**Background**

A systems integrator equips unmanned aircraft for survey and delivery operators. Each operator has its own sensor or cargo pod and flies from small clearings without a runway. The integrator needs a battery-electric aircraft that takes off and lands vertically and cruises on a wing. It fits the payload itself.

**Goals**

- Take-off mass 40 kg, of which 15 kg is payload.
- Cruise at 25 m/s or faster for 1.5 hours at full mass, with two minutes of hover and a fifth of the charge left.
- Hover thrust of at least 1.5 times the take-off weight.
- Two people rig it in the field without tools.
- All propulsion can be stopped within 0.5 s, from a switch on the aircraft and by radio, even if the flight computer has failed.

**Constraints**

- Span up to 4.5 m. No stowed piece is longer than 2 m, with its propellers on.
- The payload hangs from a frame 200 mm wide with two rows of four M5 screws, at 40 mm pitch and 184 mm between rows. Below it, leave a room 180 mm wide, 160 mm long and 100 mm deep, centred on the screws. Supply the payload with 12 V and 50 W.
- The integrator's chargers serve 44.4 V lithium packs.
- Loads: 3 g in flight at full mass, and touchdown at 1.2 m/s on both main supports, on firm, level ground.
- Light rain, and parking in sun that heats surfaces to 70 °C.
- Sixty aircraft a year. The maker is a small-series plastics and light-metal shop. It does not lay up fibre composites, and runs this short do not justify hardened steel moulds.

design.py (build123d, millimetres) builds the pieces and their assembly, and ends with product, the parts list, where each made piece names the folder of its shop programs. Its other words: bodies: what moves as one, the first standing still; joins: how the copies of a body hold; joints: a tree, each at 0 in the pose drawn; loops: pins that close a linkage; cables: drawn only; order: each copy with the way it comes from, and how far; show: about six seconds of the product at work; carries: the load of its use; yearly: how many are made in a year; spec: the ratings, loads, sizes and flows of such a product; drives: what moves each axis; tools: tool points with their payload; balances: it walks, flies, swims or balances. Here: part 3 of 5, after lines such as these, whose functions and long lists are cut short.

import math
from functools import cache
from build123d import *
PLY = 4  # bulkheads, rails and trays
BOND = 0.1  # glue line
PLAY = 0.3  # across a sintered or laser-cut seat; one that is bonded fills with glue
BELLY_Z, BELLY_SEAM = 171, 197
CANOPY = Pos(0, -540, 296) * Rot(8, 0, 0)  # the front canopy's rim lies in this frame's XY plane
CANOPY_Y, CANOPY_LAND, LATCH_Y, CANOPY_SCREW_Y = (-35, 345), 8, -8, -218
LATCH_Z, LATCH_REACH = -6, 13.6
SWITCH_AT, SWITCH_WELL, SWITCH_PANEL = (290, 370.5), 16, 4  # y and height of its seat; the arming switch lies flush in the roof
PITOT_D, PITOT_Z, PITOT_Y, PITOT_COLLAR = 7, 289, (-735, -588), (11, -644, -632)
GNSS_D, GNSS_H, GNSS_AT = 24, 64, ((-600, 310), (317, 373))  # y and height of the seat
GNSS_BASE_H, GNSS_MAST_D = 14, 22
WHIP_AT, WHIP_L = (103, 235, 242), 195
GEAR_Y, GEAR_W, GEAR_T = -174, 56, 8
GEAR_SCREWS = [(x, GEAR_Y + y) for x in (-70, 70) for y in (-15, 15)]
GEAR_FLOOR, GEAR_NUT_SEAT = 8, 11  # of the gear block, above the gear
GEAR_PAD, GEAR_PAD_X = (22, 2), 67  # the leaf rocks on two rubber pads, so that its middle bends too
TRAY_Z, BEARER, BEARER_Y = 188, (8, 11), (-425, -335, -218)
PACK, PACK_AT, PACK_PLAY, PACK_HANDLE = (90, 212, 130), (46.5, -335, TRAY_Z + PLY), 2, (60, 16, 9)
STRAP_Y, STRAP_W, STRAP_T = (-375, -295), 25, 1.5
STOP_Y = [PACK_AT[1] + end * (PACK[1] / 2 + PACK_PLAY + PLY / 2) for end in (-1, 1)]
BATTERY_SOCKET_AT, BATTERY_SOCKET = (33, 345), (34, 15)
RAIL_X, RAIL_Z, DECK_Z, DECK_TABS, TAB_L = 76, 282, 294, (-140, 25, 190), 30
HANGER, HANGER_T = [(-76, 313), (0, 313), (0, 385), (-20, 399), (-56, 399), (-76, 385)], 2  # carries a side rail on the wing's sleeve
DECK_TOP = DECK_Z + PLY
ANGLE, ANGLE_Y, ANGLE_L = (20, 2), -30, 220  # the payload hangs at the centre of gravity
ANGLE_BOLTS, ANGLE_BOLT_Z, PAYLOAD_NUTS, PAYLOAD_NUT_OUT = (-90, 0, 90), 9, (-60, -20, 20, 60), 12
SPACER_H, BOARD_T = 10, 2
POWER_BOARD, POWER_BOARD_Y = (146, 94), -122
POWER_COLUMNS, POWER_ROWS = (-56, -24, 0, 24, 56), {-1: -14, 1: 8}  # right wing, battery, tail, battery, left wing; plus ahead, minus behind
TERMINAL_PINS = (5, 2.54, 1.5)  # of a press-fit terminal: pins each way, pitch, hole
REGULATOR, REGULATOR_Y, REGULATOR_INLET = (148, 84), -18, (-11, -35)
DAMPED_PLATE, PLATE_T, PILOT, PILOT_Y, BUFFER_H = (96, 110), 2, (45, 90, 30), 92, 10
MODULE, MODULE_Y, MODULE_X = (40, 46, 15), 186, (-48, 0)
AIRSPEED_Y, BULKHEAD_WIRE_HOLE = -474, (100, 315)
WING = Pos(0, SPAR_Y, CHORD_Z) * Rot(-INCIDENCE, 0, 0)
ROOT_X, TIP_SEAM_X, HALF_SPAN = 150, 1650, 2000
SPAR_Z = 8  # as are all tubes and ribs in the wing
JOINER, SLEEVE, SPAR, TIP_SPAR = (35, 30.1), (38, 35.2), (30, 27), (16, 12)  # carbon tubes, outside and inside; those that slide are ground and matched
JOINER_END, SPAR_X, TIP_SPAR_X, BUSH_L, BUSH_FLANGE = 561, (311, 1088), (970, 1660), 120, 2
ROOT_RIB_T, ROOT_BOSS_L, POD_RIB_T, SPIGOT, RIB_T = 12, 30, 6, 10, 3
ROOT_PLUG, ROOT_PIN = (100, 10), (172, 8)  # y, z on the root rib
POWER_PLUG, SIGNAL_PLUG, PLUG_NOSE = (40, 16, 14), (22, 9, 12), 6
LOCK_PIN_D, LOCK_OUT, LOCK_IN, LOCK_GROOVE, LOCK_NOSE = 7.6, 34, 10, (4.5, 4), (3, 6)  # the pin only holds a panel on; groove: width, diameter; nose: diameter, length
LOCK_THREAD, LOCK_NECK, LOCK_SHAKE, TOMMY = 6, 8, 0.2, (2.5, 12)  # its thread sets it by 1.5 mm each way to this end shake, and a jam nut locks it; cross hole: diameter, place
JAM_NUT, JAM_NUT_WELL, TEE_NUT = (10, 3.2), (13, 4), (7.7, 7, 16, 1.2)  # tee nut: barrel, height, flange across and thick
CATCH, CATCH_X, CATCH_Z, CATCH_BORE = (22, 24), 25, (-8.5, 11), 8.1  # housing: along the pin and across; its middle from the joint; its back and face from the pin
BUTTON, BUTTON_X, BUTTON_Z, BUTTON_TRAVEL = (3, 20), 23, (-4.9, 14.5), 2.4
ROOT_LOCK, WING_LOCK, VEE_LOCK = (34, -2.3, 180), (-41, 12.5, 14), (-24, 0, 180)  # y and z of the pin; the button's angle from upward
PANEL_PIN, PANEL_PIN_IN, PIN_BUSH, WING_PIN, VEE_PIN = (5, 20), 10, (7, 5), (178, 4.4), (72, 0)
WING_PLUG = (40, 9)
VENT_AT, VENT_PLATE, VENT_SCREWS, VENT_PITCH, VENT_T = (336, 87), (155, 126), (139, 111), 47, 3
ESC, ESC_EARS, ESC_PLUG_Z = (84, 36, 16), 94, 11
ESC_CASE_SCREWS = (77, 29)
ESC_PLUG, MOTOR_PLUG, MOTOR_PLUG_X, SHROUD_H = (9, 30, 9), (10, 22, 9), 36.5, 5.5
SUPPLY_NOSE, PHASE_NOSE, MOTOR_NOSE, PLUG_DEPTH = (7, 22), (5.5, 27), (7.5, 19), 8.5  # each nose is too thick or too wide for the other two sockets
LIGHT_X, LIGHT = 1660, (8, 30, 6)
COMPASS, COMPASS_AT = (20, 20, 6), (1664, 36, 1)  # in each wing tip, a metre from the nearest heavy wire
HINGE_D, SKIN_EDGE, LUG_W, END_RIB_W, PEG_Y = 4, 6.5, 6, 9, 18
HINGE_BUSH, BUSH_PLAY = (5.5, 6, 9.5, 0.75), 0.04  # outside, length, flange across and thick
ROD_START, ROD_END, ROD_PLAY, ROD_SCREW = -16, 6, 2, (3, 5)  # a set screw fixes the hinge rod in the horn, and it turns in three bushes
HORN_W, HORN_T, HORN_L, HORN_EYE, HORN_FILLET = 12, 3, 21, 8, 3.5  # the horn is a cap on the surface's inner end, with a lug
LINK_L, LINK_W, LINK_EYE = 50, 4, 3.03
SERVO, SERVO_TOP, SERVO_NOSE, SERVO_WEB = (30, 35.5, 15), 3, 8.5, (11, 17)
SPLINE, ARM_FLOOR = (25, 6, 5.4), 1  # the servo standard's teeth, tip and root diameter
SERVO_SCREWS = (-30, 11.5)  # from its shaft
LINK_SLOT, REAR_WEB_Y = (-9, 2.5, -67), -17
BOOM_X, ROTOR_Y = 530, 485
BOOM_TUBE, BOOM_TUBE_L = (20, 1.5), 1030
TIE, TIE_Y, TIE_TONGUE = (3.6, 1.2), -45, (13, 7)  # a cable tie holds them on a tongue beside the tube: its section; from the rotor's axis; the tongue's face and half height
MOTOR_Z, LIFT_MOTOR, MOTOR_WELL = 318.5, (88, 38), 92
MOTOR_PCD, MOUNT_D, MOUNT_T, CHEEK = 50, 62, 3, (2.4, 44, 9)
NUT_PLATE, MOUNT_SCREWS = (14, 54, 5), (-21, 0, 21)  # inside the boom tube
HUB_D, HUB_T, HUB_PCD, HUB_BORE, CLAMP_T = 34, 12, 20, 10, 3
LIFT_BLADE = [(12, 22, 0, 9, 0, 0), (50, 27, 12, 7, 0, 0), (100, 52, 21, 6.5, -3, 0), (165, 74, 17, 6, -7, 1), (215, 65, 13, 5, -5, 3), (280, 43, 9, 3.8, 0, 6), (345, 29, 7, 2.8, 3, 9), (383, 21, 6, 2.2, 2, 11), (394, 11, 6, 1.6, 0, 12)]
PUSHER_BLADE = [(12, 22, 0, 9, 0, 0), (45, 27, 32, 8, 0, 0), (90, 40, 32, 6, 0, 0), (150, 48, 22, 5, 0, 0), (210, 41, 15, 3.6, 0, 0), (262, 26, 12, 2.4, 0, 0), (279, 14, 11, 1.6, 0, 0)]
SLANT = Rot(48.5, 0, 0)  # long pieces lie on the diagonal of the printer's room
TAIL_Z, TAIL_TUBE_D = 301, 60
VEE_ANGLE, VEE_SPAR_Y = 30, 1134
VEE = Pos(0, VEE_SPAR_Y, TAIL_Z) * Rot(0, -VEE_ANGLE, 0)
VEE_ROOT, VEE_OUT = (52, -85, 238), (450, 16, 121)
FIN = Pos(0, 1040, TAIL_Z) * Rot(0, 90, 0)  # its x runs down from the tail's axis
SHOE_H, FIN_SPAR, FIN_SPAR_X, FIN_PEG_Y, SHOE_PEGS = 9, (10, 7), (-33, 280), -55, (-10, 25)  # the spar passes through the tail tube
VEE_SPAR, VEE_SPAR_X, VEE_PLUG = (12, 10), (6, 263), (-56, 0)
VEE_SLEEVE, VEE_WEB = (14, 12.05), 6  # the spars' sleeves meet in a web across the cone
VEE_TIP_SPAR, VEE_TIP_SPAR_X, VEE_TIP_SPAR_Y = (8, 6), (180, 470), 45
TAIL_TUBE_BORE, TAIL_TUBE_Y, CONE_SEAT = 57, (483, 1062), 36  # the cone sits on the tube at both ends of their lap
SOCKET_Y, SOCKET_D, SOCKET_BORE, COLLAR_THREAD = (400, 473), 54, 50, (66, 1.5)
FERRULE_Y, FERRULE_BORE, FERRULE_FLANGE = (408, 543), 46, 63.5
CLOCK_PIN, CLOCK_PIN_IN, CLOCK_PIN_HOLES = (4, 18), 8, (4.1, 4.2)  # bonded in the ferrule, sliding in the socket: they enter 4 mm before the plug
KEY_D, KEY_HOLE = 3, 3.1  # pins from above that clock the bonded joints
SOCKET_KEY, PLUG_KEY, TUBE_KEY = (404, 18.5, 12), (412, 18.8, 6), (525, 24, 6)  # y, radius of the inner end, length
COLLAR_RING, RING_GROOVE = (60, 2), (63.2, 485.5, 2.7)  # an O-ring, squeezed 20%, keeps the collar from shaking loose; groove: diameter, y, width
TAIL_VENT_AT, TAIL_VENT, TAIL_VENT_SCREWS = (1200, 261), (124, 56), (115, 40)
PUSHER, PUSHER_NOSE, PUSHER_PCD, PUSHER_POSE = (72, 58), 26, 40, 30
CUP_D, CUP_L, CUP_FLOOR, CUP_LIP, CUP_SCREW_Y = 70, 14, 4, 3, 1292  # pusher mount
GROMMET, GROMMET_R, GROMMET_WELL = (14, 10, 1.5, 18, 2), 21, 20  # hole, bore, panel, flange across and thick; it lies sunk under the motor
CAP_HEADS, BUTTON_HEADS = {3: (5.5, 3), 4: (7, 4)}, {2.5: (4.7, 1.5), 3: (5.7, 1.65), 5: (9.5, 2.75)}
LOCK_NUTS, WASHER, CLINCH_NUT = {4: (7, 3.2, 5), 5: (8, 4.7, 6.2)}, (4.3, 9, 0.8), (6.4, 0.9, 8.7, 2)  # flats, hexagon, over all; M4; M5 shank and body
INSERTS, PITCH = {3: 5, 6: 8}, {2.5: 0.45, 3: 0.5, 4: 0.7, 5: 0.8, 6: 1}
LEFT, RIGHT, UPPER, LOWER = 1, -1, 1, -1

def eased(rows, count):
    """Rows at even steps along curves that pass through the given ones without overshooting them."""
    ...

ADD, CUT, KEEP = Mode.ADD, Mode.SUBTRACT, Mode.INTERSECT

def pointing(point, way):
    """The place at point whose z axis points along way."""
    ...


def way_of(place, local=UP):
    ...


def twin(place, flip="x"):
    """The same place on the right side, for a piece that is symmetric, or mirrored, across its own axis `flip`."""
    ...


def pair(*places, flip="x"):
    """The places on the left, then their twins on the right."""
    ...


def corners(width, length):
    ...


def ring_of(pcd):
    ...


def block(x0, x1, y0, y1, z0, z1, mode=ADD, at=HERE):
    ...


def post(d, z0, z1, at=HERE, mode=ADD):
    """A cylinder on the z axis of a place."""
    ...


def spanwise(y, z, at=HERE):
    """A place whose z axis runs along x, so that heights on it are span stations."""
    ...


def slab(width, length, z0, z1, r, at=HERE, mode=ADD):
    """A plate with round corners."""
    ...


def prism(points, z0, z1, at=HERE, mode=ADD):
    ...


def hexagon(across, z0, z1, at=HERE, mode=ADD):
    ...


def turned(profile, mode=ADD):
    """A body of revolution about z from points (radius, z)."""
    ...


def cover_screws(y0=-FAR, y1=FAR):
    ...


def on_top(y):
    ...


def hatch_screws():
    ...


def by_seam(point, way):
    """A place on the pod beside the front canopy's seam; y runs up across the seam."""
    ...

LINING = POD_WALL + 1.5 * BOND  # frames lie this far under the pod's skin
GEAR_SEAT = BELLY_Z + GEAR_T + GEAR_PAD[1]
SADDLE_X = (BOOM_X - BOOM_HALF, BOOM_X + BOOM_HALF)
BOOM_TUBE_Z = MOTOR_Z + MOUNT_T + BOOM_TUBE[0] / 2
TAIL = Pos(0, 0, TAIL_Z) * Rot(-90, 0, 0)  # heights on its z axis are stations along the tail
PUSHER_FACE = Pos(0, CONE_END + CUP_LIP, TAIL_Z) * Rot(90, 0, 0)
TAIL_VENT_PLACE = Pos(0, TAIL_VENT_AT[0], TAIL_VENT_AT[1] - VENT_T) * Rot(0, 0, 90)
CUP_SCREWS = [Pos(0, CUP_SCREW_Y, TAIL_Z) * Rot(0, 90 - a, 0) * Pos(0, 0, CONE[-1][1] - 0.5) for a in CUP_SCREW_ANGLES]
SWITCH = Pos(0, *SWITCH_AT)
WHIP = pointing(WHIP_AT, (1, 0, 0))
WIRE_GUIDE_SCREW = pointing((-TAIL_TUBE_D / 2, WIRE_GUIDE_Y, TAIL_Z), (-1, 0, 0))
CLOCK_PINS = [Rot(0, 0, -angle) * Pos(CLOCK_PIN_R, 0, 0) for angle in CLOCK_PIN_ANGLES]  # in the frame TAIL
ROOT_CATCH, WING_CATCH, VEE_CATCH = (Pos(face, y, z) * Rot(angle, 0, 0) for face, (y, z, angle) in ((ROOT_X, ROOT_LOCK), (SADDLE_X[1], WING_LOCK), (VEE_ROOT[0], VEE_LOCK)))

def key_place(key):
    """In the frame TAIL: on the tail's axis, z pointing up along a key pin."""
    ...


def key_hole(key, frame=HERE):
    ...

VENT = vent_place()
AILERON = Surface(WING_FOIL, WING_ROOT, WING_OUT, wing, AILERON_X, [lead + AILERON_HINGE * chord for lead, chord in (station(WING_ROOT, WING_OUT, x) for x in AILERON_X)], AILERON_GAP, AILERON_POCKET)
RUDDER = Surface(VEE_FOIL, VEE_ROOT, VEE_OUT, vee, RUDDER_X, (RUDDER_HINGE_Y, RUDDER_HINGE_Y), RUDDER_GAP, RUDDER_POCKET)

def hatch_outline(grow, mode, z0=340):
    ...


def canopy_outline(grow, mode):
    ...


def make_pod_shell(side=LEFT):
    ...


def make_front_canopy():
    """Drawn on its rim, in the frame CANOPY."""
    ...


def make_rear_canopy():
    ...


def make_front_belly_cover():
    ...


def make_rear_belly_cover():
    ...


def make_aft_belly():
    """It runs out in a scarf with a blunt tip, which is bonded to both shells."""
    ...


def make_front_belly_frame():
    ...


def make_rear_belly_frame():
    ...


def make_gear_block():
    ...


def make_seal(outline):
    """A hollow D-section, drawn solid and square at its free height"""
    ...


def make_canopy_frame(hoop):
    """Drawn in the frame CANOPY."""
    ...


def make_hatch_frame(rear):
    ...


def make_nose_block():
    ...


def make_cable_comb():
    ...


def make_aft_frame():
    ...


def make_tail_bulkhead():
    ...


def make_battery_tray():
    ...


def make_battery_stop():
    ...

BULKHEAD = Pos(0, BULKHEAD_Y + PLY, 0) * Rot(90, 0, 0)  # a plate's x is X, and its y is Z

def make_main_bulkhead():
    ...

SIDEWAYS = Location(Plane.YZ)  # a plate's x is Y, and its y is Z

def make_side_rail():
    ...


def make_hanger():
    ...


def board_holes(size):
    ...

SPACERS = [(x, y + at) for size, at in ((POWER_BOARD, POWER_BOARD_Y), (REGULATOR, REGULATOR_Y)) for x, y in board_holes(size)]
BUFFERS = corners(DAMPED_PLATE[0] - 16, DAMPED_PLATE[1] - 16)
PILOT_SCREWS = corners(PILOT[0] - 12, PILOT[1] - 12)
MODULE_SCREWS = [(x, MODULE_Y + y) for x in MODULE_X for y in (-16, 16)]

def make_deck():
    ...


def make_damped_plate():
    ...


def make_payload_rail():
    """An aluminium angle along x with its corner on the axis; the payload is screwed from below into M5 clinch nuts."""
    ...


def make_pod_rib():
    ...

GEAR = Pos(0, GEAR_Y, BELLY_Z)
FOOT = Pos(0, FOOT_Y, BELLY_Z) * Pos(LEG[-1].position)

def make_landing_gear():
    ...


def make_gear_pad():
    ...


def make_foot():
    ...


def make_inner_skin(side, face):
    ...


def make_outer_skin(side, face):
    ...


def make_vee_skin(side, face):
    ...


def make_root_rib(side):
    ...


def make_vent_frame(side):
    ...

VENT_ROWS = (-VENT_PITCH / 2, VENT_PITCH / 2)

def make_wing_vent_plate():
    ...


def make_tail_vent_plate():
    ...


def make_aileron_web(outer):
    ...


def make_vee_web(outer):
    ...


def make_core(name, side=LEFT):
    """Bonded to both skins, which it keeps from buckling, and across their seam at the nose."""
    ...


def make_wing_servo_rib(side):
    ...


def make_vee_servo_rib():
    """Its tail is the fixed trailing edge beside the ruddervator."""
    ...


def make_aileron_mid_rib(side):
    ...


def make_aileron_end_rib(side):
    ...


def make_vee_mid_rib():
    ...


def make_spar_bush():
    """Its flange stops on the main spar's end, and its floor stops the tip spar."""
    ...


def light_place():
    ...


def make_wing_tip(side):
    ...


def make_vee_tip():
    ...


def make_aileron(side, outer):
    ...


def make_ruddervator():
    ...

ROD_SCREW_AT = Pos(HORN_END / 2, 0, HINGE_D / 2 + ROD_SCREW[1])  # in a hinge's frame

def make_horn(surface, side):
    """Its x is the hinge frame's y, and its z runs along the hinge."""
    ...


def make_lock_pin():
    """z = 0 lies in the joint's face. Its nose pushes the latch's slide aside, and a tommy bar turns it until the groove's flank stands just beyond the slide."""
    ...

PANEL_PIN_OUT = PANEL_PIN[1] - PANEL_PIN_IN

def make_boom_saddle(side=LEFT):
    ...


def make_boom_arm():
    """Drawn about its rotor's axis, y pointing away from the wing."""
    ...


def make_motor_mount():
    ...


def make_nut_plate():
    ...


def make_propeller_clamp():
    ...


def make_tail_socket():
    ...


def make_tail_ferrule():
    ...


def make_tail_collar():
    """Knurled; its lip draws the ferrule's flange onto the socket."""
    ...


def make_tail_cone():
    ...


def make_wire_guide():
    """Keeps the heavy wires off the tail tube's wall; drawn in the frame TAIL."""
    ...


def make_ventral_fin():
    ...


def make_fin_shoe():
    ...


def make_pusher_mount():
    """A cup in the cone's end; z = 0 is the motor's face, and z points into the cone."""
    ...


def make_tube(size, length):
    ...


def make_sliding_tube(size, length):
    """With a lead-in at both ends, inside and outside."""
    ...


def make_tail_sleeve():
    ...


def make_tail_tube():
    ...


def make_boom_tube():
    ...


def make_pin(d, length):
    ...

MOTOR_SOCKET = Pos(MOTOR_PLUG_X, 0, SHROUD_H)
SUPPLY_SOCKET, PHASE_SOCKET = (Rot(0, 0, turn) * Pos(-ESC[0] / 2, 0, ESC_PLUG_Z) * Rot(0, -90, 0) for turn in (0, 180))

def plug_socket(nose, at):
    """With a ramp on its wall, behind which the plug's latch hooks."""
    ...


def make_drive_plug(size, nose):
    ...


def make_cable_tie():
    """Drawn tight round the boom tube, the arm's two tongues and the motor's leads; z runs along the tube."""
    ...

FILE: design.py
def make_stator(size, pcd, socket):
    """An outrunner's fixed part; z = 0 is its mounting face, and the rotor lies toward -z. Its base has a socket, or a window for its leads."""
    d, high = size
    with BuildPart() as stator:
        turned([(7.55, 0), (d / 2 - 2, 0), (d / 2 - 2, -4), (pcd / 2 + 4, -4), (pcd / 2 + 4, -8), (d / 2 - 6, -8), (d / 2 - 6, 7 - high), (7.55, 7 - high)])
        for x, y in ring_of(pcd):
            post(4, -7, 0, Pos(x, y, 0), CUT)
        with Locations((0, 0, -high / 2 - 0.5)), PolarLocations(d / 2 - 10, 12):
            Box(10, 3, high - 15, mode=CUT)
        if socket:
            slab(*MOTOR_PLUG[:2], -SHROUD_H, 0, 1.5, MOTOR_SOCKET)
            plug_socket(MOTOR_NOSE, MOTOR_SOCKET)
        else:
            post(GROMMET[1] + 1, -7, 0, Pos(0, -GROMMET_R, 0), CUT)
    return stator.part


def make_rotor(size, nose=0):
    """The bell with its magnets, shaft and propeller seat."""
    (d, high), end = size, size[1] + nose
    with BuildPart() as rotor:
        turned([(0, -2), (7.5, -2), (7.5, 6.5 - high), (15, 6.5 - high), (15, 3 - high), (d / 2 - 5.5, 3 - high), (d / 2 - 5.5, -5), (d / 2, -5), (d / 2, 4 - high), (d / 2 - 4, -high), (0, -high)])
        post(HUB_D - 2, -end, 1 - high)
        post(HUB_BORE, -end - 8, -end)
        with Locations((0, 0, -high)), PolarLocations(d / 4 + 6, 6):
            Cylinder(d / 10, 8, mode=CUT)
        for x, y in ring_of(HUB_PCD):
            post(3, -end, 6 - end, Pos(x, y, 0), CUT)
    return rotor.part


def make_propeller(blade, hand):
    """Along y, the hub's seat on z = 0; hand 1 turns anticlockwise about z and pulls toward +z."""
    sections = []
    for r, chord, angle, thick, shift, rise in eased(blade, 16):
        points = []
        for k in range(12):
            t = 2 * math.pi * k / 12
            points.append(Vector(-hand * chord / 2 * math.cos(t), 0, thick / 2 * math.sin(t) * (1 + 0.3 * math.cos(t))))
        sections.append(Pos(-hand * shift, r, rise - HUB_T / 2) * Rot(0, hand * angle, 0) * Wire([Edge.make_spline(points, periodic=True, parameters=list(range(13)))]))
    one = Solid.make_loft(sections)
    with BuildPart() as propeller:
        post(HUB_D, -HUB_T, 0)
        add([one, Rot(0, 0, 180) * one])
        post(HUB_BORE + 0.1, -HUB_T, 0, mode=CUT)
        for x, y in ring_of(HUB_PCD):
            post(3.2, -HUB_T, 0, Pos(x, y, 0), CUT)
    return propeller.part


def make_speed_controller():
    """Its flange lies on z = 0, and its fins stand out through the plate."""
    length, width, high = ESC
    with BuildPart() as controller:
        slab(ESC_EARS + 8, width + 6, 0, 2, 3)
        slab(length, width, -VENT_T - 1.5, high, 1)
        with Locations((0, 0, -VENT_T - 1.5)), GridLocations(9, 0, 9, 1):
            Box(4, width, 5, mode=CUT)
        for x in (-ESC_EARS / 2, ESC_EARS / 2):
            post(3.4, 0, 2, Pos(x, 0, 0), CUT)
        for x, y in corners(*ESC_CASE_SCREWS):
            slab(8, 8, -VENT_T - 2, 1 - VENT_T, 1, Pos(x, y, 0), CUT)
            post(4.5, -VENT_T - 1, 0, Pos(x, y, 0))
            hexagon(2, -VENT_T - 1, -VENT_T, Pos(x, y, 0), CUT)
        plug_socket(SUPPLY_NOSE, SUPPLY_SOCKET)
        plug_socket(PHASE_NOSE, PHASE_SOCKET)
    return controller.part


def make_servo_case():
    """In the hinge's frame, moved to its shaft."""
    high, length, thick = SERVO
    with BuildPart() as case:
        block(SERVO_TOP, SERVO_TOP + high, SERVO_NOSE - length, SERVO_NOSE, -thick / 2, thick / 2)
        block(SERVO_WEB[0] - 2, SERVO_WEB[0], SERVO_SCREWS[0] - 3, SERVO_SCREWS[1] + 3, -thick / 2, thick / 2)
        post(6.1, SERVO_TOP, SERVO_TOP + 6, spanwise(0, 0), CUT)
        for y in SERVO_SCREWS:
            post(2.4, 0, SERVO_WEB[0], spanwise(y, 0), CUT)
    return case.part


def serration(x0, x1, play=0.0, mode=ADD):
    teeth, *sizes = SPLINE
    prism([tuple(Vector((sizes[k % 2] + play) / 2, 0).rotate(Axis.Z, 180 * k / teeth))[:2] for k in range(2 * teeth)], x0, x1, spanwise(0, 0), mode)


def make_servo_output():
    with BuildPart() as output:
        serration(ARM_FLOOR - HORN_T, SERVO_TOP)
        post(SPLINE[1], SERVO_TOP, SERVO_TOP + 5.9, spanwise(0, 0))
        post(2.5, -HORN_T, 4, spanwise(0, 0), CUT)
    return output.part


def make_servo_arm():
    with BuildPart() as arm:
        post(10, -HORN_T, SERVO_TOP / 2, spanwise(0, 0))
        post(7, -HORN_T, 0, spanwise(0, -HORN_L))
        block(-HORN_T, 0, -3.5, 3.5, -HORN_L, 0)
        serration(ARM_FLOOR - HORN_T, SERVO_TOP, 0.04, CUT)
        post(2.7, -HORN_T, 0, spanwise(0, 0), CUT)
        post(2.5, -HORN_T, 0, spanwise(0, -HORN_L), CUT)
    return arm.part


def make_pushrod():
    with BuildPart() as rod:
        post(3, 4 - LINK_L / 2, LINK_L / 2 - 4, Rot(-90, 0, 0))
        for end in (-1, 1):
            post(7, -LINK_W / 2, LINK_W / 2, spanwise(end * LINK_L / 2, 0))
            post(LINK_W - 0.2, end * (LINK_L / 2 - 13), end * (LINK_L / 2 - 2), Rot(-90, 0, 0))
            post(LINK_EYE, -LINK_W, LINK_W, spanwise(end * LINK_L / 2, 0), CUT)
    return rod.part


def make_link_screw():
    """z = 0 is the shoulder's face."""
    with BuildPart() as screw:
        turned([(0, -3), (1.25, -3), (1.25, 0), (1.5, 0), (1.5, LINK_W + 0.4), (2.5, LINK_W + 0.4), (2.5, LINK_W + 2), (0, LINK_W + 2)])
    return screw.part


def make_connector(size, male):
    """z = 0 is the mating face, and the body lies toward -z."""
    length, width, deep = size
    with BuildPart() as connector:
        slab(width, length, -deep, 0, 2)
        if male:
            slab(width - 3.4, length - 3.4, 0, PLUG_NOSE, 1)
        else:
            slab(width - 3, length - 3, -PLUG_NOSE - 0.3, 0, 1, mode=CUT)
    return connector.part


def make_tail_connector(male):
    """Drawn in the frame TAIL, with a keyway in its nose and a hole for the pin that clocks it."""
    face = Pos(0, 0, FERRULE_Y[0]) * Rot(0, 180, 0) if male else Pos(0, 0, FERRULE_Y[0] - 0.2)
    with BuildPart() as connector:
        post((FERRULE_BORE if male else SOCKET_BORE) - BOND, -7.8, 0, face)
        post(30, -14, 0, face)
        if male:
            post(24, 0, PLUG_NOSE, face)
            block(-1.7, 1.7, -13, -9.8, 0, PLUG_NOSE, CUT, face)
        else:
            post(24.4, -PLUG_NOSE, 0, face, CUT)
            block(-1.5, 1.5, -13, -10, -PLUG_NOSE, 0, at=face)
        key_hole(PLUG_KEY if male else SOCKET_KEY)
    return connector.part


def make_catch_housing():
    """On the pin's axis at the joint's face; its bore is long across, so that it leaves the spar free."""
    with BuildPart() as housing:
        slab(*CATCH, *CATCH_Z, 3, Pos(CATCH_X, 0, 0))
        with BuildSketch(Plane.YZ):
            SlotOverall(CATCH_BORE + 1, CATCH_BORE)
        extrude(amount=CATCH_X + CATCH[0], mode=CUT)
        slab(BUTTON[0] + 0.1, BUTTON[1] + 0.1, BUTTON_Z[0] - BUTTON_TRAVEL, CATCH_Z[1], 1, Pos(BUTTON_X, 0, 0), CUT)
    return housing.part

def make_catch_slide():
    with BuildPart() as slide:
        slab(*BUTTON, *BUTTON_Z, 1, Pos(BUTTON_X, 0, 0))
        post(LOCK_GROOVE[1] + 2 * BUTTON_TRAVEL, 0, LOCK_OUT, spanwise(0, BUTTON_TRAVEL), CUT)
    return slide.part


def make_compass():
    with BuildPart() as compass:
        slab(*COMPASS[:2], 0, COMPASS[2], 2)
    return compass.part


def make_battery():
    with BuildPart() as pack:
        block(-PACK[0] / 2, PACK[0] / 2, -PACK[1] / 2, PACK[1] / 2, 0, PACK[2])
        fillet(pack.edges(), 5)
        length, width, high = PACK_HANDLE
        slab(length, 2 * high, -width / 2, width / 2, 5, Pos(0, 0, PACK[2]) * Rot(90, 0, 0))
        block(3 - length / 2, length / 2 - 3, -width, width, PACK[2], PACK[2] + high - 2, CUT)
    return pack.part


def make_strap():
    """Round both packs and under the tray; z runs along its width."""
    width, high = 2 * PACK_AT[0] + PACK[0], PACK[2] + PLY
    with BuildPart() as strap:
        slab(width + 2 * STRAP_T, high + 2 * STRAP_T, -STRAP_W / 2, STRAP_W / 2, 2 * STRAP_T)
        slab(width, high, -STRAP_W / 2, STRAP_W / 2, 0.3, mode=CUT)
    return strap.part


def make_battery_socket():
    with BuildPart() as socket:
        slab(*BATTERY_SOCKET, -12, PLY, 2)
        slab(BATTERY_SOCKET[0] + 8, BATTERY_SOCKET[1] + 6, PLY, PLY + 2, 3)
        slab(BATTERY_SOCKET[0] - 4, BATTERY_SOCKET[1] - 4, -4, PLY + 2, 2, mode=CUT)
    return socket.part


def make_battery_plug():
    with BuildPart() as plug:
        slab(BATTERY_SOCKET[0] - 4, BATTERY_SOCKET[1] - 3.96, -3.5, PLY + 2, 2)
        slab(*BATTERY_SOCKET, PLY + 2, PLY + 20, 2)
    return plug.part


def make_board(size):
    with BuildPart() as board:
        slab(*size, 0, BOARD_T, 3)
        for x, y in board_holes(size):
            post(3.2, 0, BOARD_T, Pos(x, y, 0), CUT)
    return board.part


def make_power_board():
    count, pitch, d = TERMINAL_PINS
    with BuildPart() as board:
        add(make_board(POWER_BOARD))
        with BuildSketch(), Locations(*((x, y) for x in POWER_COLUMNS for y in POWER_ROWS.values())), GridLocations(pitch, pitch, count, count):
            Circle(d / 2)
        extrude(amount=BOARD_T, mode=CUT)
    return board.part


def make_module(size, holes):
    """A cased electronic unit with M3 holes underneath and sockets in both ends."""
    with BuildPart() as module:
        slab(size[0], size[1], 0, size[2], 3)
        chamfer(module.edges().group_by(Axis.Z)[-1], 1)
        for x, y in holes:
            post(3, 0, 6, Pos(x, y, 0), CUT)
        for end in (-1, 1):
            with Locations((0, end * size[1] / 2, size[2] - 5.5)):
                Box(size[0] - 14, 3, 4.5, mode=CUT)
    return module.part


def make_arming_switch():
    with BuildPart() as switch:
        turned([(0, -20), (6, -20), (6, 0), (7.5, 0), (7.5, 2), (4.5, 2), (4.5, 5), (0, 5)])
    return switch.part


def make_buffer():
    with BuildPart() as buffer:
        post(10, 0, BUFFER_H)
        for z in (0, BUFFER_H - 4.5):
            post(3, z, z + 4.5, mode=CUT)
    return buffer.part


def make_pitot():
    length = PITOT_Y[1] - PITOT_Y[0]
    with BuildPart() as probe:
        post(PITOT_D, 0, length)
        fillet(probe.edges().sort_by(Axis.Z)[0], 2.2)
        post(PITOT_COLLAR[0], *(y - PITOT_Y[0] for y in PITOT_COLLAR[1:]))
        post(2, 0, length, mode=CUT)
    return probe.part


def make_gnss_antenna():
    with BuildPart() as antenna:
        post(GNSS_MAST_D, 0, GNSS_H)
        fillet(antenna.edges().sort_by(Axis.Z)[-1], 4)
        post(GNSS_D, 0, GNSS_BASE_H)
        post(6, -INSERTS[6], 0)
    return antenna.part


def make_whip_antenna():
    """Folded at its elbow; z runs up the whip, and the stud points to -x."""
    elbow = 26
    with BuildPart() as whip:
        turned([(0, -WHIP_L), (3, -WHIP_L), (4.2, 3 - WHIP_L), (5, -30), (6, -28), (6, 4), (4, 6), (0, 6)])
        post(9, -elbow, 0, spanwise(0, 0))
        post(6, -elbow - 10, -elbow, spanwise(0, 0))
    with BuildPart() as moved:
        add(Pos(elbow, 0, 0) * whip.part)
    return moved.part


def make_latch():
    """A draw latch, shut: base and lever, and the bail that reaches up over the keeper."""
    with BuildPart() as latch:
        slab(9, 9, 0, 3, 1)
        slab(9, 16, 3, 5.5, 2, Pos(0, -3, 0))
        slab(15, 24, 2.6, 4.6, 3, Pos(0, 8, 0))
        slab(11, 13, 2, 5, 1, Pos(0, 11.5, 0), CUT)
    return latch.part


def make_keeper():
    with BuildPart() as keeper:
        slab(9, 9, 0, 1.5, 1)
        block(-3, 3, 0, 3, 1.5, 6)
    return keeper.part


def make_light():
    with BuildPart() as light:
        slab(*LIGHT[:2], 0, LIGHT[2], 3)
        fillet(light.edges().group_by(Axis.Z)[0], 1.5)
    return light.part


def socket_head(d, top):
    with BuildSketch(Plane.XY.offset(top), mode=Mode.PRIVATE) as key:
        RegularPolygon(0.33 * d, 6, major_radius=False)
    extrude(key.sketch, -0.35 * d, mode=CUT)


def make_cap_screw(d, length):
    with BuildPart() as screw:
        post(CAP_HEADS[d][0], 0, CAP_HEADS[d][1])
        post(d, -length, 0)
        socket_head(d, CAP_HEADS[d][1])
    return screw.part


def make_button_screw(d, length):
    across, high = BUTTON_HEADS[d]
    with BuildPart() as screw:
        turned([(0, -length), (d / 2, -length), (d / 2, 0), (across / 2, 0), (across / 2, high / 4), (across / 2.7, high * 0.75), (across / 4, high), (0, high)])
        socket_head(d, high)
    return screw.part


def make_countersunk_screw(d, length):
    with BuildPart() as screw:
        turned([(0, -length), (d / 2, -length), (d / 2, -0.62 * d), (1.12 * d, 0), (0, 0)])
        socket_head(d, 0)
    return screw.part


def make_set_screw(d, length):
    with BuildPart() as screw:
        turned([(0, -length), (0.35 * d, -length), (d / 2, 0.15 * d - length), (d / 2, 0), (0, 0)])
        socket_head(0.75 * d, 0)
    return screw.part


def make_tapping_screw(d, length):
    with BuildPart() as screw:
        turned([(0, -length), (0.25, -length), (d / 2, 0.8 * d - length), (d / 2, 0), (2, 0), (2, 1.1), (1.3, 1.8), (0, 1.8)])
    return screw.part


def make_thumb_screw(d, length):
    with BuildPart() as screw:
        post(4 * d, 0, 2.5)
        chamfer(screw.edges().filter_by(GeomType.CIRCLE), 0.4)
        post(d, -length, 0)
    return screw.part


def make_nut(d, across, high, over_all=None):
    """A lock nut has a collar with a nylon ring above its hexagon."""
    with BuildPart() as nut:
        hexagon(across, 0, high)
        if over_all:
            post(across - 0.5, high, over_all)
        post(d, 0, over_all or high, mode=CUT)
    return nut.part


def make_washer():
    bore, across, thick = WASHER
    return make_tube((across, bore), thick)


def make_clinch_nut():
    shank, deep, across, high = CLINCH_NUT
    with BuildPart() as nut:
        turned([(2.5, -deep), (shank / 2, -deep), (shank / 2, 0), (across / 2, 0), (across / 2, high), (2.5, high)])
    return nut.part


def make_tee_nut():
    """z = 0 is the flange's underside."""
    barrel, high, flange, thick = TEE_NUT
    with BuildPart() as nut:
        post(flange, 0, thick)
        post(barrel, thick - high, 0)
        post(LOCK_THREAD, thick - high, thick, mode=CUT)
    return nut.part


def make_hinge_bush():
    """z = 0 is the flange's underside; it is sold oversize, and takes its size from the seat."""
    outside, length, flange, thick = HINGE_BUSH
    r, bore, end = outside / 2 + 0.02, (HINGE_D + BUSH_PLAY) / 2, thick - length
    with BuildPart() as bush:
        turned([(bore + 0.2, end), (r - 0.3, end), (r, end + 0.5), (r, 0), (flange / 2, 0), (flange / 2, thick), (bore + 0.2, thick), (bore, thick - 0.2), (bore, end + 0.2)])
    return bush.part


def make_o_ring(bore, cord):
    with BuildPart() as ring:
        Torus((bore + cord) / 2, cord / 2)
    return ring.part


def make_grommet():
    """The panel lies between z = 0 and its thickness below."""
    hole, bore, panel_t, across, flange = GROMMET
    with BuildPart() as grommet:
        for z in (0, -panel_t - flange):
            post(across, z, z + flange)
        fillet(grommet.edges().filter_by(GeomType.CIRCLE), 0.4 * flange)
        post(hole, -panel_t, 0)
        post(bore, -panel_t - flange, flange, mode=CUT)
    return grommet.part


def make_insert(d):
    with BuildPart() as insert:
        post(d + 1, -INSERTS[d], 0)
        post(d, -INSERTS[d], 0, mode=CUT)
    return insert.part


# Where everything sits. Left copies come first, then the right ones.


def on_joints(wing_at, vee_at):
    """Places on the faces that the outer wings and the V panels meet, z pointing outboard."""
    return pair(spanwise(*wing_at[:2], WING) * Pos(0, 0, SADDLE_X[1]), spanwise(*vee_at[:2], VEE) * Pos(0, 0, VEE_ROOT[0]))


OVER = Rot(180, 0, 0)
WING_UP, OUTBOARD = way_of(WING), Vector(1, 0, 0)
HINGES = [WING * AILERON.hinge, VEE * RUDDER.hinge]
CONTROLS = ["left aileron", "left ruddervator", "right aileron", "right ruddervator"]
ROTORS = ["front left rotor", "rear left rotor", "front right rotor", "rear right rotor"]
MOTORS = pair(Pos(BOOM_X, -ROTOR_Y, MOTOR_Z), Pos(BOOM_X, ROTOR_Y, MOTOR_Z))
ARMS = [Pos(p.position.X, p.position.Y, 0) * Rot(0, 0, 180 * (p.position.Y < 0)) for p in MOTORS]
STATORS = pair(*MOTORS[:2], flip="y")  # their sockets lie outboard
PUSHER_TURNED = PUSHER_FACE * Rot(0, 0, -PUSHER_POSE)
HUBS = [*(p * Pos(0, 0, -LIFT_MOTOR[1]) for p in MOTORS), PUSHER_TURNED * Pos(0, 0, -PUSHER[1] - PUSHER_NOSE)]
VENTS = [*pair(WING * VENT), TAIL_VENT_PLACE]
CONTROLLERS = [*(vent * Pos(0, y, VENT_T) * Rot(0, 0, turn) for vent, turn in zip(VENTS, (0, 180)) for y in VENT_ROWS), TAIL_VENT_PLACE * Pos(0, 0, VENT_T)]  # their supply sockets face the pod
TIES = pair(*(Pos(BOOM_X, way * (ROTOR_Y + TIE_Y), BOOM_TUBE_Z) * Rot(90, 0, 0) for way in (-1, 1)), flip="z")
LOCKS = [*on_joints(WING_LOCK, VEE_LOCK), *pair(spanwise(*ROOT_LOCK[:2], WING) * Pos(0, 0, ROOT_X))]
PANEL_PINS, SERVO_PLUGS = on_joints(WING_PIN, VEE_PIN), on_joints(WING_PLUG, VEE_PLUG)
CATCHES = [*pair(WING * WING_CATCH, VEE * VEE_CATCH, flip="y"), *pair(WING * ROOT_CATCH, flip="y")]
BOARD_Z = DECK_TOP + SPACER_H
PLATE = Pos(0, PILOT_Y, DECK_TOP + BUFFER_H)
TRAY_TOP = TRAY_Z + PLY
BATTERY_SOCKETS = [BULKHEAD * Pos(side * BATTERY_SOCKET_AT[0], BATTERY_SOCKET_AT[1], 0) for side in (LEFT, RIGHT)]
AIRSPEED_BOX, AIRSPEED_HOLES = (22, 40, 12), ((0, -16), (0, 16))
MODULE_HOLES = ((0, -16), (0, 16))
PAYLOAD_RAILS = pair(Pos(RAIL_X + PLY, ANGLE_Y, DECK_Z - ANGLE[1]) * Rot(0, 0, -90))
LATCHES = pair(by_seam((CANOPY * Pos(300, LATCH_Y, LATCH_Z)).position, -OUTBOARD))
KEEPERS = pair(by_seam((LATCHES[0] * Pos(0, LATCH_REACH, 10)).position, -way_of(LATCHES[0])))


def on_hinges(place, flip="x"):
    return pair(*(hinge * place for hinge in HINGES), flip=flip)


def inboard(x, y, z):
    """In a hinge's frame, z pointing toward the root."""
    return Pos(x, y, z) * Rot(0, -90, 0)


def on_angle(x):
    """The payload rails' bolts, z pointing away from the middle; their heads stand at x."""
    return pair(*(pointing((x, ANGLE_Y + y, DECK_Z + ANGLE_BOLT_Z), OUTBOARD) for y in ANGLE_BOLTS))


def sunk(places, depth):
    return [place * Pos(0, 0, -depth) for place in places]


def under_deck(points, dy=0):
    return [Pos(x, y + dy, DECK_Z) * OVER for x, y in points]


WING_VENT_SCREWS = [vent * Pos(x, y, 0) * OVER for vent in VENTS[:2] for x, y in corners(*VENT_SCREWS)]
CONE_VENT_SCREWS = [TAIL_VENT_PLACE * Pos(x, y, 0) * OVER for x, y in corners(*TAIL_VENT_SCREWS)]
CANOPY_SCREWS = [on_top(CANOPY_SCREW_Y), *hatch_screws()]
HINGE_BUSHES = pair(*(frame * place for frame, surface in ((WING, AILERON), (VEE, RUDDER)) for place in surface.bushes()))

# Each fastener by its use; its z axis points the way that it comes from
# Machine screws without a lock nut have a nylon locking patch: liquid lockers would craze the polycarbonate
FASTENERS = {
    "Insert M3": {"covers": sunk(cover_screws(), LINING), "canopies": sunk(CANOPY_SCREWS, LINING), "wing vents": sunk(WING_VENT_SCREWS, VENT_T), "tail vent": sunk(CONE_VENT_SCREWS, VENT_T),
                  "wire guide": sunk([WIRE_GUIDE_SCREW], (TAIL_TUBE_D - TAIL_TUBE_BORE + PLAY) / 2)},
    "Insert M6": {"antennas": [Pos(0, y, z) for y, z in GNSS_AT], **{name: [place] for name, place in zip(CONTROLS, LOCKS)}},
    "Button screw M3x8": {"covers": cover_screws(), "wing vents": WING_VENT_SCREWS, "tail vent": CONE_VENT_SCREWS, "pusher mount": CUP_SCREWS,
                          "spacers": under_deck(SPACERS), "buffers": under_deck(BUFFERS, PILOT_Y), "modules": under_deck(MODULE_SCREWS),
                          "airspeed": [Pos(y, AIRSPEED_Y, TRAY_Z) * OVER for _, y in AIRSPEED_HOLES], "wire guide": [WIRE_GUIDE_SCREW]},
    "Cap screw M3x5": {"boards": [Pos(x, y, BOARD_Z + BOARD_T) for x, y in SPACERS], "plate": [PLATE * Pos(x, y, PLATE_T) for x, y in BUFFERS],
                       "autopilot": [PLATE * Pos(x, y, 0) * OVER for x, y in PILOT_SCREWS],
                       "controllers": [place * Pos(x, 0, 2) for place in CONTROLLERS for x in (-ESC_EARS / 2, ESC_EARS / 2)]},
    "Cap screw M3x20": {"propellers": [hub * Pos(x, y, -HUB_T - CLAMP_T) * OVER for hub in HUBS for x, y in ring_of(HUB_PCD)]},
    "Cap screw M4x8": {"motors": [place * Pos(x, y, MOUNT_T) for place in MOTORS for x, y in ring_of(MOTOR_PCD)]},
    "Cap screw M4x10": {"pusher": [PUSHER_FACE * Pos(x, y, CUP_FLOOR) for x, y in ring_of(PUSHER_PCD)]},
    "Cap screw M4x14": {"rails": on_angle(RAIL_X + PLY + ANGLE[1])},
    "Washer M4": {"rails": [place * OVER for place in on_angle(RAIL_X)]},
    "Lock nut M4": {"rails": [place * OVER for place in on_angle(RAIL_X - WASHER[2])]},
    "Clinch nut M5": {"payload": [rail * Pos(x, PAYLOAD_NUT_OUT, ANGLE[1]) for rail in PAYLOAD_RAILS for x in PAYLOAD_NUTS]},
    "Countersunk screw M3x10": {"mounts": [place * Pos(0, y, 0) * OVER for place in MOTORS for y in MOUNT_SCREWS]},
    "Button screw M5x30": {"gear": [Pos(x, y, BELLY_Z) * OVER for x, y in GEAR_SCREWS]},
    "Lock nut M5": {"gear": [Pos(x, y, GEAR_SEAT + GEAR_NUT_SEAT) for x, y in GEAR_SCREWS]},
    "Antenna nut": {"whips": [place * OVER for place in sunk(pair(WHIP), 4)]},
    "Thumb screw M3": {"canopies": CANOPY_SCREWS},
    "Hinge bush": {name: HINGE_BUSHES[3 * k:3 * k + 3] for k, name in enumerate(CONTROLS)},
    "Set screw M3x5": {name: [place] for name, place in zip(CONTROLS, on_hinges(ROD_SCREW_AT))},
    "Servo screw": {name: [on_hinges(inboard(SERVO_WEB[0] - 2, y - LINK_L, 0))[k] for y in SERVO_SCREWS] for k, name in enumerate(CONTROLS)},
    "Arm screw": {name: [on_hinges(inboard(-HORN_T, -LINK_L, 0))[k]] for k, name in enumerate(CONTROLS)},
    "Link screw": {name: [on_hinges(inboard(-HORN_T, y, -HORN_L))[k] for y in (-LINK_L, 0)] for k, name in enumerate(CONTROLS)},
}


def every(name, piece):
    return [place * piece for places in FASTENERS[name].values() for place in places]


def at_all(places, piece):
    return [place * piece for place in places]


def rib_place(x):
    return WING * Pos(x, 0, 0) * SIDEWAYS


def web_place(hinge, y):
    return hinge * Pos(0, y, 0) * Rot(90, 0, 0)


WING_R, VEE_R = twin(WING), twin(VEE)

if __name__ == "__main__":
    assembly = Compound(children=[
        make_gear_block(),  # Gear block-1
        make_pod_shell(LEFT),  # Left pod shell-1
        make_pod_shell(RIGHT),  # Right pod shell-1
        CANOPY * make_front_canopy(),  # Front canopy-1
        make_rear_canopy(),  # Rear canopy-1
        make_front_belly_cover(),  # Front belly cover-1
        make_rear_belly_cover(),  # Rear belly cover-1
        make_aft_belly(),  # Aft belly-1
        make_front_belly_frame(),  # Front belly frame-1
        make_rear_belly_frame(),  # Rear belly frame-1
        CANOPY * make_canopy_frame(hoop=False),  # Canopy frame-1
        CANOPY * make_canopy_frame(hoop=True),  # Canopy hoop-1
        make_hatch_frame(rear=False),  # Front hatch frame-1
        make_hatch_frame(rear=True),  # Rear hatch frame-1
        make_seal(hatch_outline),  # Hatch gasket-1
        make_seal(canopy_outline),  # Canopy gasket-1
        make_nose_block(),  # Nose block-1
        make_aft_frame(),  # Aft frame-1
        make_tail_bulkhead(),  # Tail bulkhead-1
        Pos(0, 0, TRAY_Z) * make_battery_tray(),  # Battery tray-1
        *at_all([Pos(0, y + PLY / 2, TRAY_TOP) * Rot(90, 0, 0) for y in STOP_Y], make_battery_stop()),  # Battery stop
        BULKHEAD * make_main_bulkhead(),  # Main bulkhead-1
        *at_all([Pos(x, 0, 0) * SIDEWAYS for x in (RAIL_X, -RAIL_X - PLY)], make_side_rail()),  # Side rail
        *at_all([Pos(x, 0, 0) * SIDEWAYS for x in (RAIL_X + PLY, -RAIL_X - PLY - HANGER_T)], make_hanger()),  # Hanger
        Pos(0, 0, DECK_Z) * make_deck(),  # Deck-1
        make_cable_comb(),  # Cable comb-1
        PLATE * make_damped_plate(),  # Damped plate-1
        *at_all(PAYLOAD_RAILS, make_payload_rail()),  # Payload rail
        *at_all([rib_place(x) for x in (ROOT_X - LINING - POD_RIB_T, LINING - ROOT_X)], make_pod_rib()),  # Pod rib
        GEAR * make_landing_gear(),  # Landing gear-1
        *at_all(pair(GEAR * Pos(GEAR_PAD_X, 0, GEAR_T), flip="y"), make_gear_pad()),  # Gear pad
        *at_all(pair(FOOT, flip="y"), make_foot()),  # Foot
        WING * make_inner_skin(LEFT, UPPER),  # Left inner upper skin-1
        WING * make_inner_skin(LEFT, LOWER),  # Left inner lower skin-1
        WING_R * make_inner_skin(RIGHT, UPPER),  # Right inner upper skin-1
        WING_R * make_inner_skin(RIGHT, LOWER),  # Right inner lower skin-1
        WING * make_root_rib(LEFT),  # Left root rib-1
        WING_R * make_root_rib(RIGHT),  # Right root rib-1
        WING * make_vent_frame(LEFT),  # Left vent frame-1
        WING_R * make_vent_frame(RIGHT),  # Right vent frame-1
        *at_all(VENTS[:2], make_wing_vent_plate()),  # Wing vent plate
        WING * make_core("inner", LEFT),  # Left inner core-1
        WING_R * make_core("inner", RIGHT),  # Right inner core-1
        Pos(BOOM_X, 0, MOTOR_Z) * SLANT.inverse() * make_boom_saddle(LEFT),  # Left boom saddle-1
        Pos(-BOOM_X, 0, MOTOR_Z) * SLANT.inverse() * make_boom_saddle(RIGHT),  # Right boom saddle-1
        *at_all(ARMS, make_boom_arm()),  # Boom arm
        *at_all(MOTORS, make_motor_mount()),  # Motor mount
        *at_all(sunk(MOTORS, -MOUNT_T - BOOM_TUBE[1]), make_nut_plate()),  # Nut plate
        *at_all(sunk(HUBS, HUB_T + CLAMP_T), make_propeller_clamp()),  # Propeller clamp
        WING * make_outer_skin(LEFT, UPPER),  # Left outer upper skin-1
        WING * make_outer_skin(LEFT, LOWER),  # Left outer lower skin-1
        WING_R * make_outer_skin(RIGHT, UPPER),  # Right outer upper skin-1
        WING_R * make_outer_skin(RIGHT, LOWER),  # Right outer lower skin-1
        WING * make_wing_servo_rib(LEFT),  # Left servo rib-1
        WING_R * make_wing_servo_rib(RIGHT),  # Right servo rib-1
        WING * make_aileron_mid_rib(LEFT),  # Left hinge rib-1
        WING_R * make_aileron_mid_rib(RIGHT),  # Right hinge rib-1
        WING * make_aileron_end_rib(LEFT),  # Left end rib-1
        WING_R * make_aileron_end_rib(RIGHT),  # Right end rib-1
        WING * make_core("first", LEFT),  # Left first core-1
        WING_R * make_core("first", RIGHT),  # Right first core-1
        WING * make_core("second", LEFT),  # Left second core-1
        WING_R * make_core("second", RIGHT),  # Right second core-1
        WING * make_core("third", LEFT),  # Left third core-1
        WING_R * make_core("third", RIGHT),  # Right third core-1
        *at_all(pair(web_place(HINGES[0], REAR_WEB_Y + RIB_T / 2), flip="z"), make_aileron_web(outer=False)),  # Inner aileron web
        *at_all(pair(web_place(HINGES[0], REAR_WEB_Y + RIB_T / 2), flip="z"), make_aileron_web(outer=True)),  # Outer aileron web
        *at_all(pair(spanwise(0, SPAR_Z, WING) * Pos(0, 0, TIP_SPAR_X[0])), make_spar_bush()),  # Spar bush
        WING * make_wing_tip(LEFT),  # Left wing tip-1
        WING_R * make_wing_tip(RIGHT),  # Right wing tip-1
        HINGES[0] * make_aileron(LEFT, outer=False),  # Left inner aileron-1
        HINGES[0] * make_aileron(LEFT, outer=True),  # Left outer aileron-1
        twin(HINGES[0]) * make_aileron(RIGHT, outer=False),  # Right inner aileron-1
        twin(HINGES[0]) * make_aileron(RIGHT, outer=True),  # Right outer aileron-1
        HINGES[0] * SIDEWAYS * make_horn(AILERON, LEFT),  # Left aileron horn-1
        twin(HINGES[0] * SIDEWAYS) * make_horn(AILERON, RIGHT),  # Right aileron horn-1
        *at_all(LOCKS, make_lock_pin()),  # Lock pin
        TAIL * make_tail_socket(),  # Tail socket-1
        TAIL * make_tail_ferrule(),  # Tail ferrule-1
        TAIL * make_tail_collar(),  # Tail collar-1
        TAIL * make_wire_guide(),  # Wire guide-1
        Pos(0, VEE_SPAR_Y, TAIL_Z) * SLANT.inverse() * make_tail_cone(),  # Tail cone-1
        FIN * make_ventral_fin(),  # Ventral fin-1
        FIN * make_fin_shoe(),  # Fin shoe-1
        TAIL_VENT_PLACE * make_tail_vent_plate(),  # Tail vent plate-1
        PUSHER_FACE * make_pusher_mount(),  # Pusher mount-1
        VEE * make_vee_skin(LEFT, UPPER),  # Left tail upper skin-1
        VEE * make_vee_skin(LEFT, LOWER),  # Left tail lower skin-1
        VEE_R * make_vee_skin(RIGHT, UPPER),  # Right tail upper skin-1
        VEE_R * make_vee_skin(RIGHT, LOWER),  # Right tail lower skin-1
        *at_all(pair(VEE, flip="z"), make_vee_servo_rib()),  # Tail servo rib
        *at_all(pair(VEE, flip="z"), make_vee_mid_rib()),  # Tail hinge rib
        *at_all(pair(VEE, flip="z"), make_vee_tip()),  # Tail tip
        *at_all(pair(web_place(HINGES[1], REAR_WEB_Y + RIB_T / 2), flip="z"), make_vee_web(outer=False)),  # Tail web
        *at_all(pair(web_place(HINGES[1], REAR_WEB_Y + RIB_T / 2), flip="z"), make_vee_web(outer=True)),  # Outer tail web
        *at_all(pair(VEE, flip="z"), make_core("inner tail")),  # Inner tail core
        *at_all(pair(VEE, flip="z"), make_core("outer tail")),  # Outer tail core
        *at_all(pair(HINGES[1], flip="z"), make_ruddervator()),  # Ruddervator
        HINGES[1] * SIDEWAYS * make_horn(RUDDER, LEFT),  # Left ruddervator horn-1
        twin(HINGES[1] * SIDEWAYS) * make_horn(RUDDER, RIGHT),  # Right ruddervator horn-1
        Pos(0, POWER_BOARD_Y, BOARD_Z) * make_power_board(),  # Power board-1
        Pos(0, REGULATOR_Y, BOARD_Z) * make_board(REGULATOR),  # Regulator board-1
        spanwise(0, SPAR_Z, WING) * Pos(0, 0, -JOINER_END) * make_sliding_tube(JOINER, 2 * JOINER_END),  # Joiner-1
        spanwise(0, SPAR_Z, WING) * Pos(0, 0, LINING - ROOT_X) * make_sliding_tube(SLEEVE, 2 * (ROOT_X - LINING)),  # Pod sleeve-1
        *at_all(pair(spanwise(0, SPAR_Z, WING) * Pos(0, 0, ROOT_X)), make_sliding_tube(SLEEVE, JOINER_END - ROOT_X)),  # Wing sleeve
        *at_all(pair(spanwise(0, SPAR_Z, WING) * Pos(0, 0, SPAR_X[0])), make_sliding_tube(SPAR, SPAR_X[1] - SPAR_X[0])),  # Main spar
        *at_all(pair(spanwise(0, SPAR_Z, WING) * Pos(0, 0, TIP_SPAR_X[0])), make_tube(TIP_SPAR, TIP_SPAR_X[1] - TIP_SPAR_X[0])),  # Tip spar
        *at_all(pair(Pos(BOOM_X, 0, BOOM_TUBE_Z) * Rot(90, 0, 0)), make_boom_tube()),  # Boom tube
        TAIL * make_tail_sleeve(),  # Tail sleeve-1
        TAIL * make_tail_tube(),  # Tail tube-1
        *at_all(pair(spanwise(0, 0, VEE) * Pos(0, 0, VEE_SPAR_X[0])), make_sliding_tube(VEE_SPAR, VEE_SPAR_X[1] - VEE_SPAR_X[0])),  # Tail spar
        *at_all(pair(spanwise(0, 0, VEE) * Pos(0, 0, VEE_SPAR_X[0])), make_sliding_tube(VEE_SLEEVE, VEE_ROOT[0] - VEE_SPAR_X[0])),  # Tail spar sleeve
        *at_all(pair(spanwise(VEE_TIP_SPAR_Y, 0, VEE) * Pos(0, 0, VEE_TIP_SPAR_X[0])), make_tube(VEE_TIP_SPAR, VEE_TIP_SPAR_X[1] - VEE_TIP_SPAR_X[0])),  # Tail tip spar
        spanwise(0, 0, FIN) * Pos(0, 0, FIN_SPAR_X[0]) * make_tube(FIN_SPAR, FIN_SPAR_X[1] - FIN_SPAR_X[0]),  # Fin spar-1
        *at_all(pair(spanwise(0, 0, HINGES[0]) * Pos(0, 0, ROD_START)), make_pin(HINGE_D, AILERON.rod_length)),  # Aileron hinge rod
        *at_all(pair(spanwise(0, 0, HINGES[1]) * Pos(0, 0, ROD_START)), make_pin(HINGE_D, RUDDER.rod_length)),  # Ruddervator hinge rod
        *at_all(pair(spanwise(*ROOT_PIN, WING) * Pos(0, 0, ROOT_X - 12)), make_pin(8, 32)),  # Incidence pin
        *at_all(sunk(PANEL_PINS, PANEL_PIN_OUT), make_pin(*PANEL_PIN)),  # Panel pin
        *at_all(sunk(PANEL_PINS, PIN_BUSH[1]), make_sliding_tube((PIN_BUSH[0], PANEL_PIN[0] + BUSH_PLAY), PIN_BUSH[1])),  # Panel pin bush
        *at_all([TAIL * place * Pos(0, 0, SOCKET_Y[1] + CLOCK_PIN_IN - CLOCK_PIN[1]) for place in CLOCK_PINS], make_pin(*CLOCK_PIN)),  # Clocking pin

        TAIL * key_place(SOCKET_KEY) * Pos(0, 0, SOCKET_KEY[1]) * make_pin(KEY_D, SOCKET_KEY[2]),  # Socket key-1
        *at_all([TAIL * key_place(key) * Pos(0, 0, key[1]) for key in (PLUG_KEY, TUBE_KEY)], make_pin(KEY_D, PLUG_KEY[2])),  # Ferrule key
        TAIL * Pos(0, 0, RING_GROOVE[1] + RING_GROOVE[2] / 2) * make_o_ring(*COLLAR_RING),  # Collar ring-1
        PUSHER_FACE * Pos(0, -GROMMET_R, CUP_FLOOR) * make_grommet(),  # Grommet-1
        *at_all(STATORS, make_stator(LIFT_MOTOR, MOTOR_PCD, socket=True)),  # Lift stator
        *at_all([place * MOTOR_SOCKET for place in STATORS], make_drive_plug(MOTOR_PLUG, MOTOR_NOSE)),  # Motor plug
        *at_all(TIES, make_cable_tie()),  # Cable tie
        *at_all(MOTORS, make_rotor(LIFT_MOTOR)),  # Lift rotor
        *at_all([HUBS[0], HUBS[3]], make_propeller(LIFT_BLADE, 1)),  # Anticlockwise propeller
        *at_all([HUBS[1], HUBS[2]], make_propeller(LIFT_BLADE, -1)),  # Clockwise propeller
        PUSHER_FACE * make_stator(PUSHER, PUSHER_PCD, socket=False),  # Pusher stator-1
        PUSHER_TURNED * make_rotor(PUSHER, PUSHER_NOSE),  # Pusher rotor-1
        HUBS[4] * make_propeller(PUSHER_BLADE, -1),  # Pusher propeller-1
        *at_all(CONTROLLERS, make_speed_controller()),  # Speed controller
        *at_all([place * SUPPLY_SOCKET for place in CONTROLLERS], make_drive_plug(ESC_PLUG, SUPPLY_NOSE)),  # Supply plug
        *at_all([place * PHASE_SOCKET for place in CONTROLLERS], make_drive_plug(ESC_PLUG, PHASE_NOSE)),  # Phase plug
        *at_all(on_hinges(Pos(0, -LINK_L, 0), "z"), make_servo_case()),  # Servo case
        *at_all(on_hinges(Pos(0, -LINK_L, 0), "y"), make_servo_output()),  # Servo output
        *at_all(on_hinges(Pos(0, -LINK_L, 0), "y"), make_servo_arm()),  # Servo arm
        *at_all(on_hinges(Pos(-HORN_T - 0.2 - LINK_W / 2, -LINK_L / 2, -HORN_L)), make_pushrod()),  # Pushrod
        *at_all(pair(spanwise(*ROOT_PLUG, WING) * Pos(0, 0, ROOT_X)), make_connector(POWER_PLUG, male=False)),  # Wing socket
        *at_all(pair(spanwise(*ROOT_PLUG, WING) * Pos(0, 0, ROOT_X) * OVER), make_connector(POWER_PLUG, male=True)),  # Wing plug
        *at_all(SERVO_PLUGS, make_connector(SIGNAL_PLUG, male=False)),  # Servo socket
        *at_all([place * OVER for place in SERVO_PLUGS], make_connector(SIGNAL_PLUG, male=True)),  # Servo plug
        TAIL * make_tail_connector(male=False),  # Tail receptacle-1
        TAIL * make_tail_connector(male=True),  # Tail plug-1
        *at_all(CATCHES, make_catch_housing()),  # Panel latch
        *at_all(CATCHES, make_catch_slide()),  # Latch slide
        *at_all(LOCKS, make_nut(LOCK_THREAD, *JAM_NUT)),  # Jam nut
        *at_all([place * OVER for place in sunk(LOCKS[4:], LINING + POD_RIB_T)], make_tee_nut()),  # Tee nut
        *at_all(pair(Pos(*PACK_AT)), make_battery()),  # Battery
        *at_all([Pos(0, y, TRAY_Z + (PACK[2] + PLY) / 2) * Rot(90, 0, 0) for y in STRAP_Y], make_strap()),  # Battery strap
        *at_all(BATTERY_SOCKETS, make_battery_socket()),  # Battery socket
        *at_all(BATTERY_SOCKETS, make_battery_plug()),  # Battery plug
        PLATE * Pos(0, 0, PLATE_T) * make_module(PILOT, PILOT_SCREWS),  # Autopilot-1
        Pos(MODULE_X[0], MODULE_Y, DECK_TOP) * make_module(MODULE, MODULE_HOLES),  # Data radio-1
        Pos(MODULE_X[1], MODULE_Y, DECK_TOP) * make_module(MODULE, MODULE_HOLES),  # Satellite receiver-1
        Pos(0, AIRSPEED_Y, TRAY_TOP) * Rot(0, 0, 90) * make_module(AIRSPEED_BOX, AIRSPEED_HOLES),  # Airspeed sensor-1
        SWITCH * make_arming_switch(),  # Arming switch-1
        SWITCH * Pos(0, 0, -SWITCH_PANEL) * OVER * make_nut(12, 14, 2.5),  # Switch nut-1
        *at_all([Pos(x, y + PILOT_Y, DECK_TOP) for x, y in BUFFERS], make_buffer()),  # Gel mount
        *at_all([Pos(x, y, DECK_TOP) for x, y in SPACERS], make_nut(3, 5.5, SPACER_H)),  # Spacer
        Pos(0, PITOT_Y[0], PITOT_Z) * Rot(-90, 0, 0) * make_pitot(),  # Pitot probe-1
        *at_all([Pos(0, y, z) for y, z in GNSS_AT], make_gnss_antenna()),  # Satellite antenna
        *at_all(pair(Pos(*WHIP_AT), flip="y"), make_whip_antenna()),  # Whip antenna
        *at_all(LATCHES, make_latch()),  # Canopy latch
        *at_all(KEEPERS, make_keeper()),  # Latch keeper
        WING * light_place() * make_light(),  # Red light-1
        twin(WING * light_place()) * make_light(),  # Green light-1
        *at_all(pair(WING * Pos(*COMPASS_AT)), make_compass()),  # Compass
        *every("Insert M3", make_insert(3)),  # Insert M3
        *every("Insert M6", make_insert(6)),  # Insert M6
        *every("Button screw M3x8", make_button_screw(3, 8)),  # Button screw M3x8
        *every("Cap screw M3x5", make_cap_screw(3, 5)),  # Cap screw M3x5
        *every("Cap screw M3x20", make_cap_screw(3, 20)),  # Cap screw M3x20
        *every("Cap screw M4x8", make_cap_screw(4, 8)),  # Cap screw M4x8
        *every("Cap screw M4x10", make_cap_screw(4, 10)),  # Cap screw M4x10
        *every("Cap screw M4x14", make_cap_screw(4, 14)),  # Cap screw M4x14
        *every("Countersunk screw M3x10", make_countersunk_screw(3, 10)),  # Countersunk screw M3x10
        *every("Button screw M5x30", make_button_screw(5, 30)),  # Button screw M5x30
        *every("Washer M4", make_washer()),  # Washer M4
        *every("Lock nut M4", make_nut(4, *LOCK_NUTS[4])),  # Lock nut M4
        *every("Lock nut M5", make_nut(5, *LOCK_NUTS[5])),  # Lock nut M5
        *every("Clinch nut M5", make_clinch_nut()),  # Clinch nut M5
        *every("Antenna nut", make_nut(6, 10, 3.2)),  # Antenna nut
        *every("Thumb screw M3", make_thumb_screw(3, 6)),  # Thumb screw M3
        *every("Set screw M3x5", make_set_screw(*ROD_SCREW)),  # Set screw M3x5
        *every("Hinge bush", make_hinge_bush()),  # Hinge bush
        *every("Servo screw", make_tapping_screw(2.2, 6.5)),  # Servo screw
        *every("Arm screw", make_button_screw(2.5, 5)),  # Arm screw
        *every("Link screw", make_link_screw()),  # Link screw
    ])


# The product

GREY, BLACK, NYLON, SATIN = "#d8d9da paint", "#1c1c1e plastic", "#3a3a3c plastic", "#1c1c1e paint"
ALLOY, HARD_ALLOY = "aluminium 6061-T6", "aluminium 7075-T6"
SIDES = (("Left", LEFT), ("Right", RIGHT))


def made(material, finish, *names):
    return {name: {"folder": name.lower().replace(" ", "_"), "material": material, "finish": finish} for name in names}


def left_right(*names):
    return [f"{word} {name}" for name in names for word, _ in SIDES]


def thread(male, d, start, end, pitch=None):
    return {"male": male, "d": d, "pitch": pitch or PITCH[d], "from": list(start), "to": list(end)}


def tapped(d, points, z0, z1):
    return [thread(False, d, (x, y, z0), (x, y, z1)) for x, y in points]
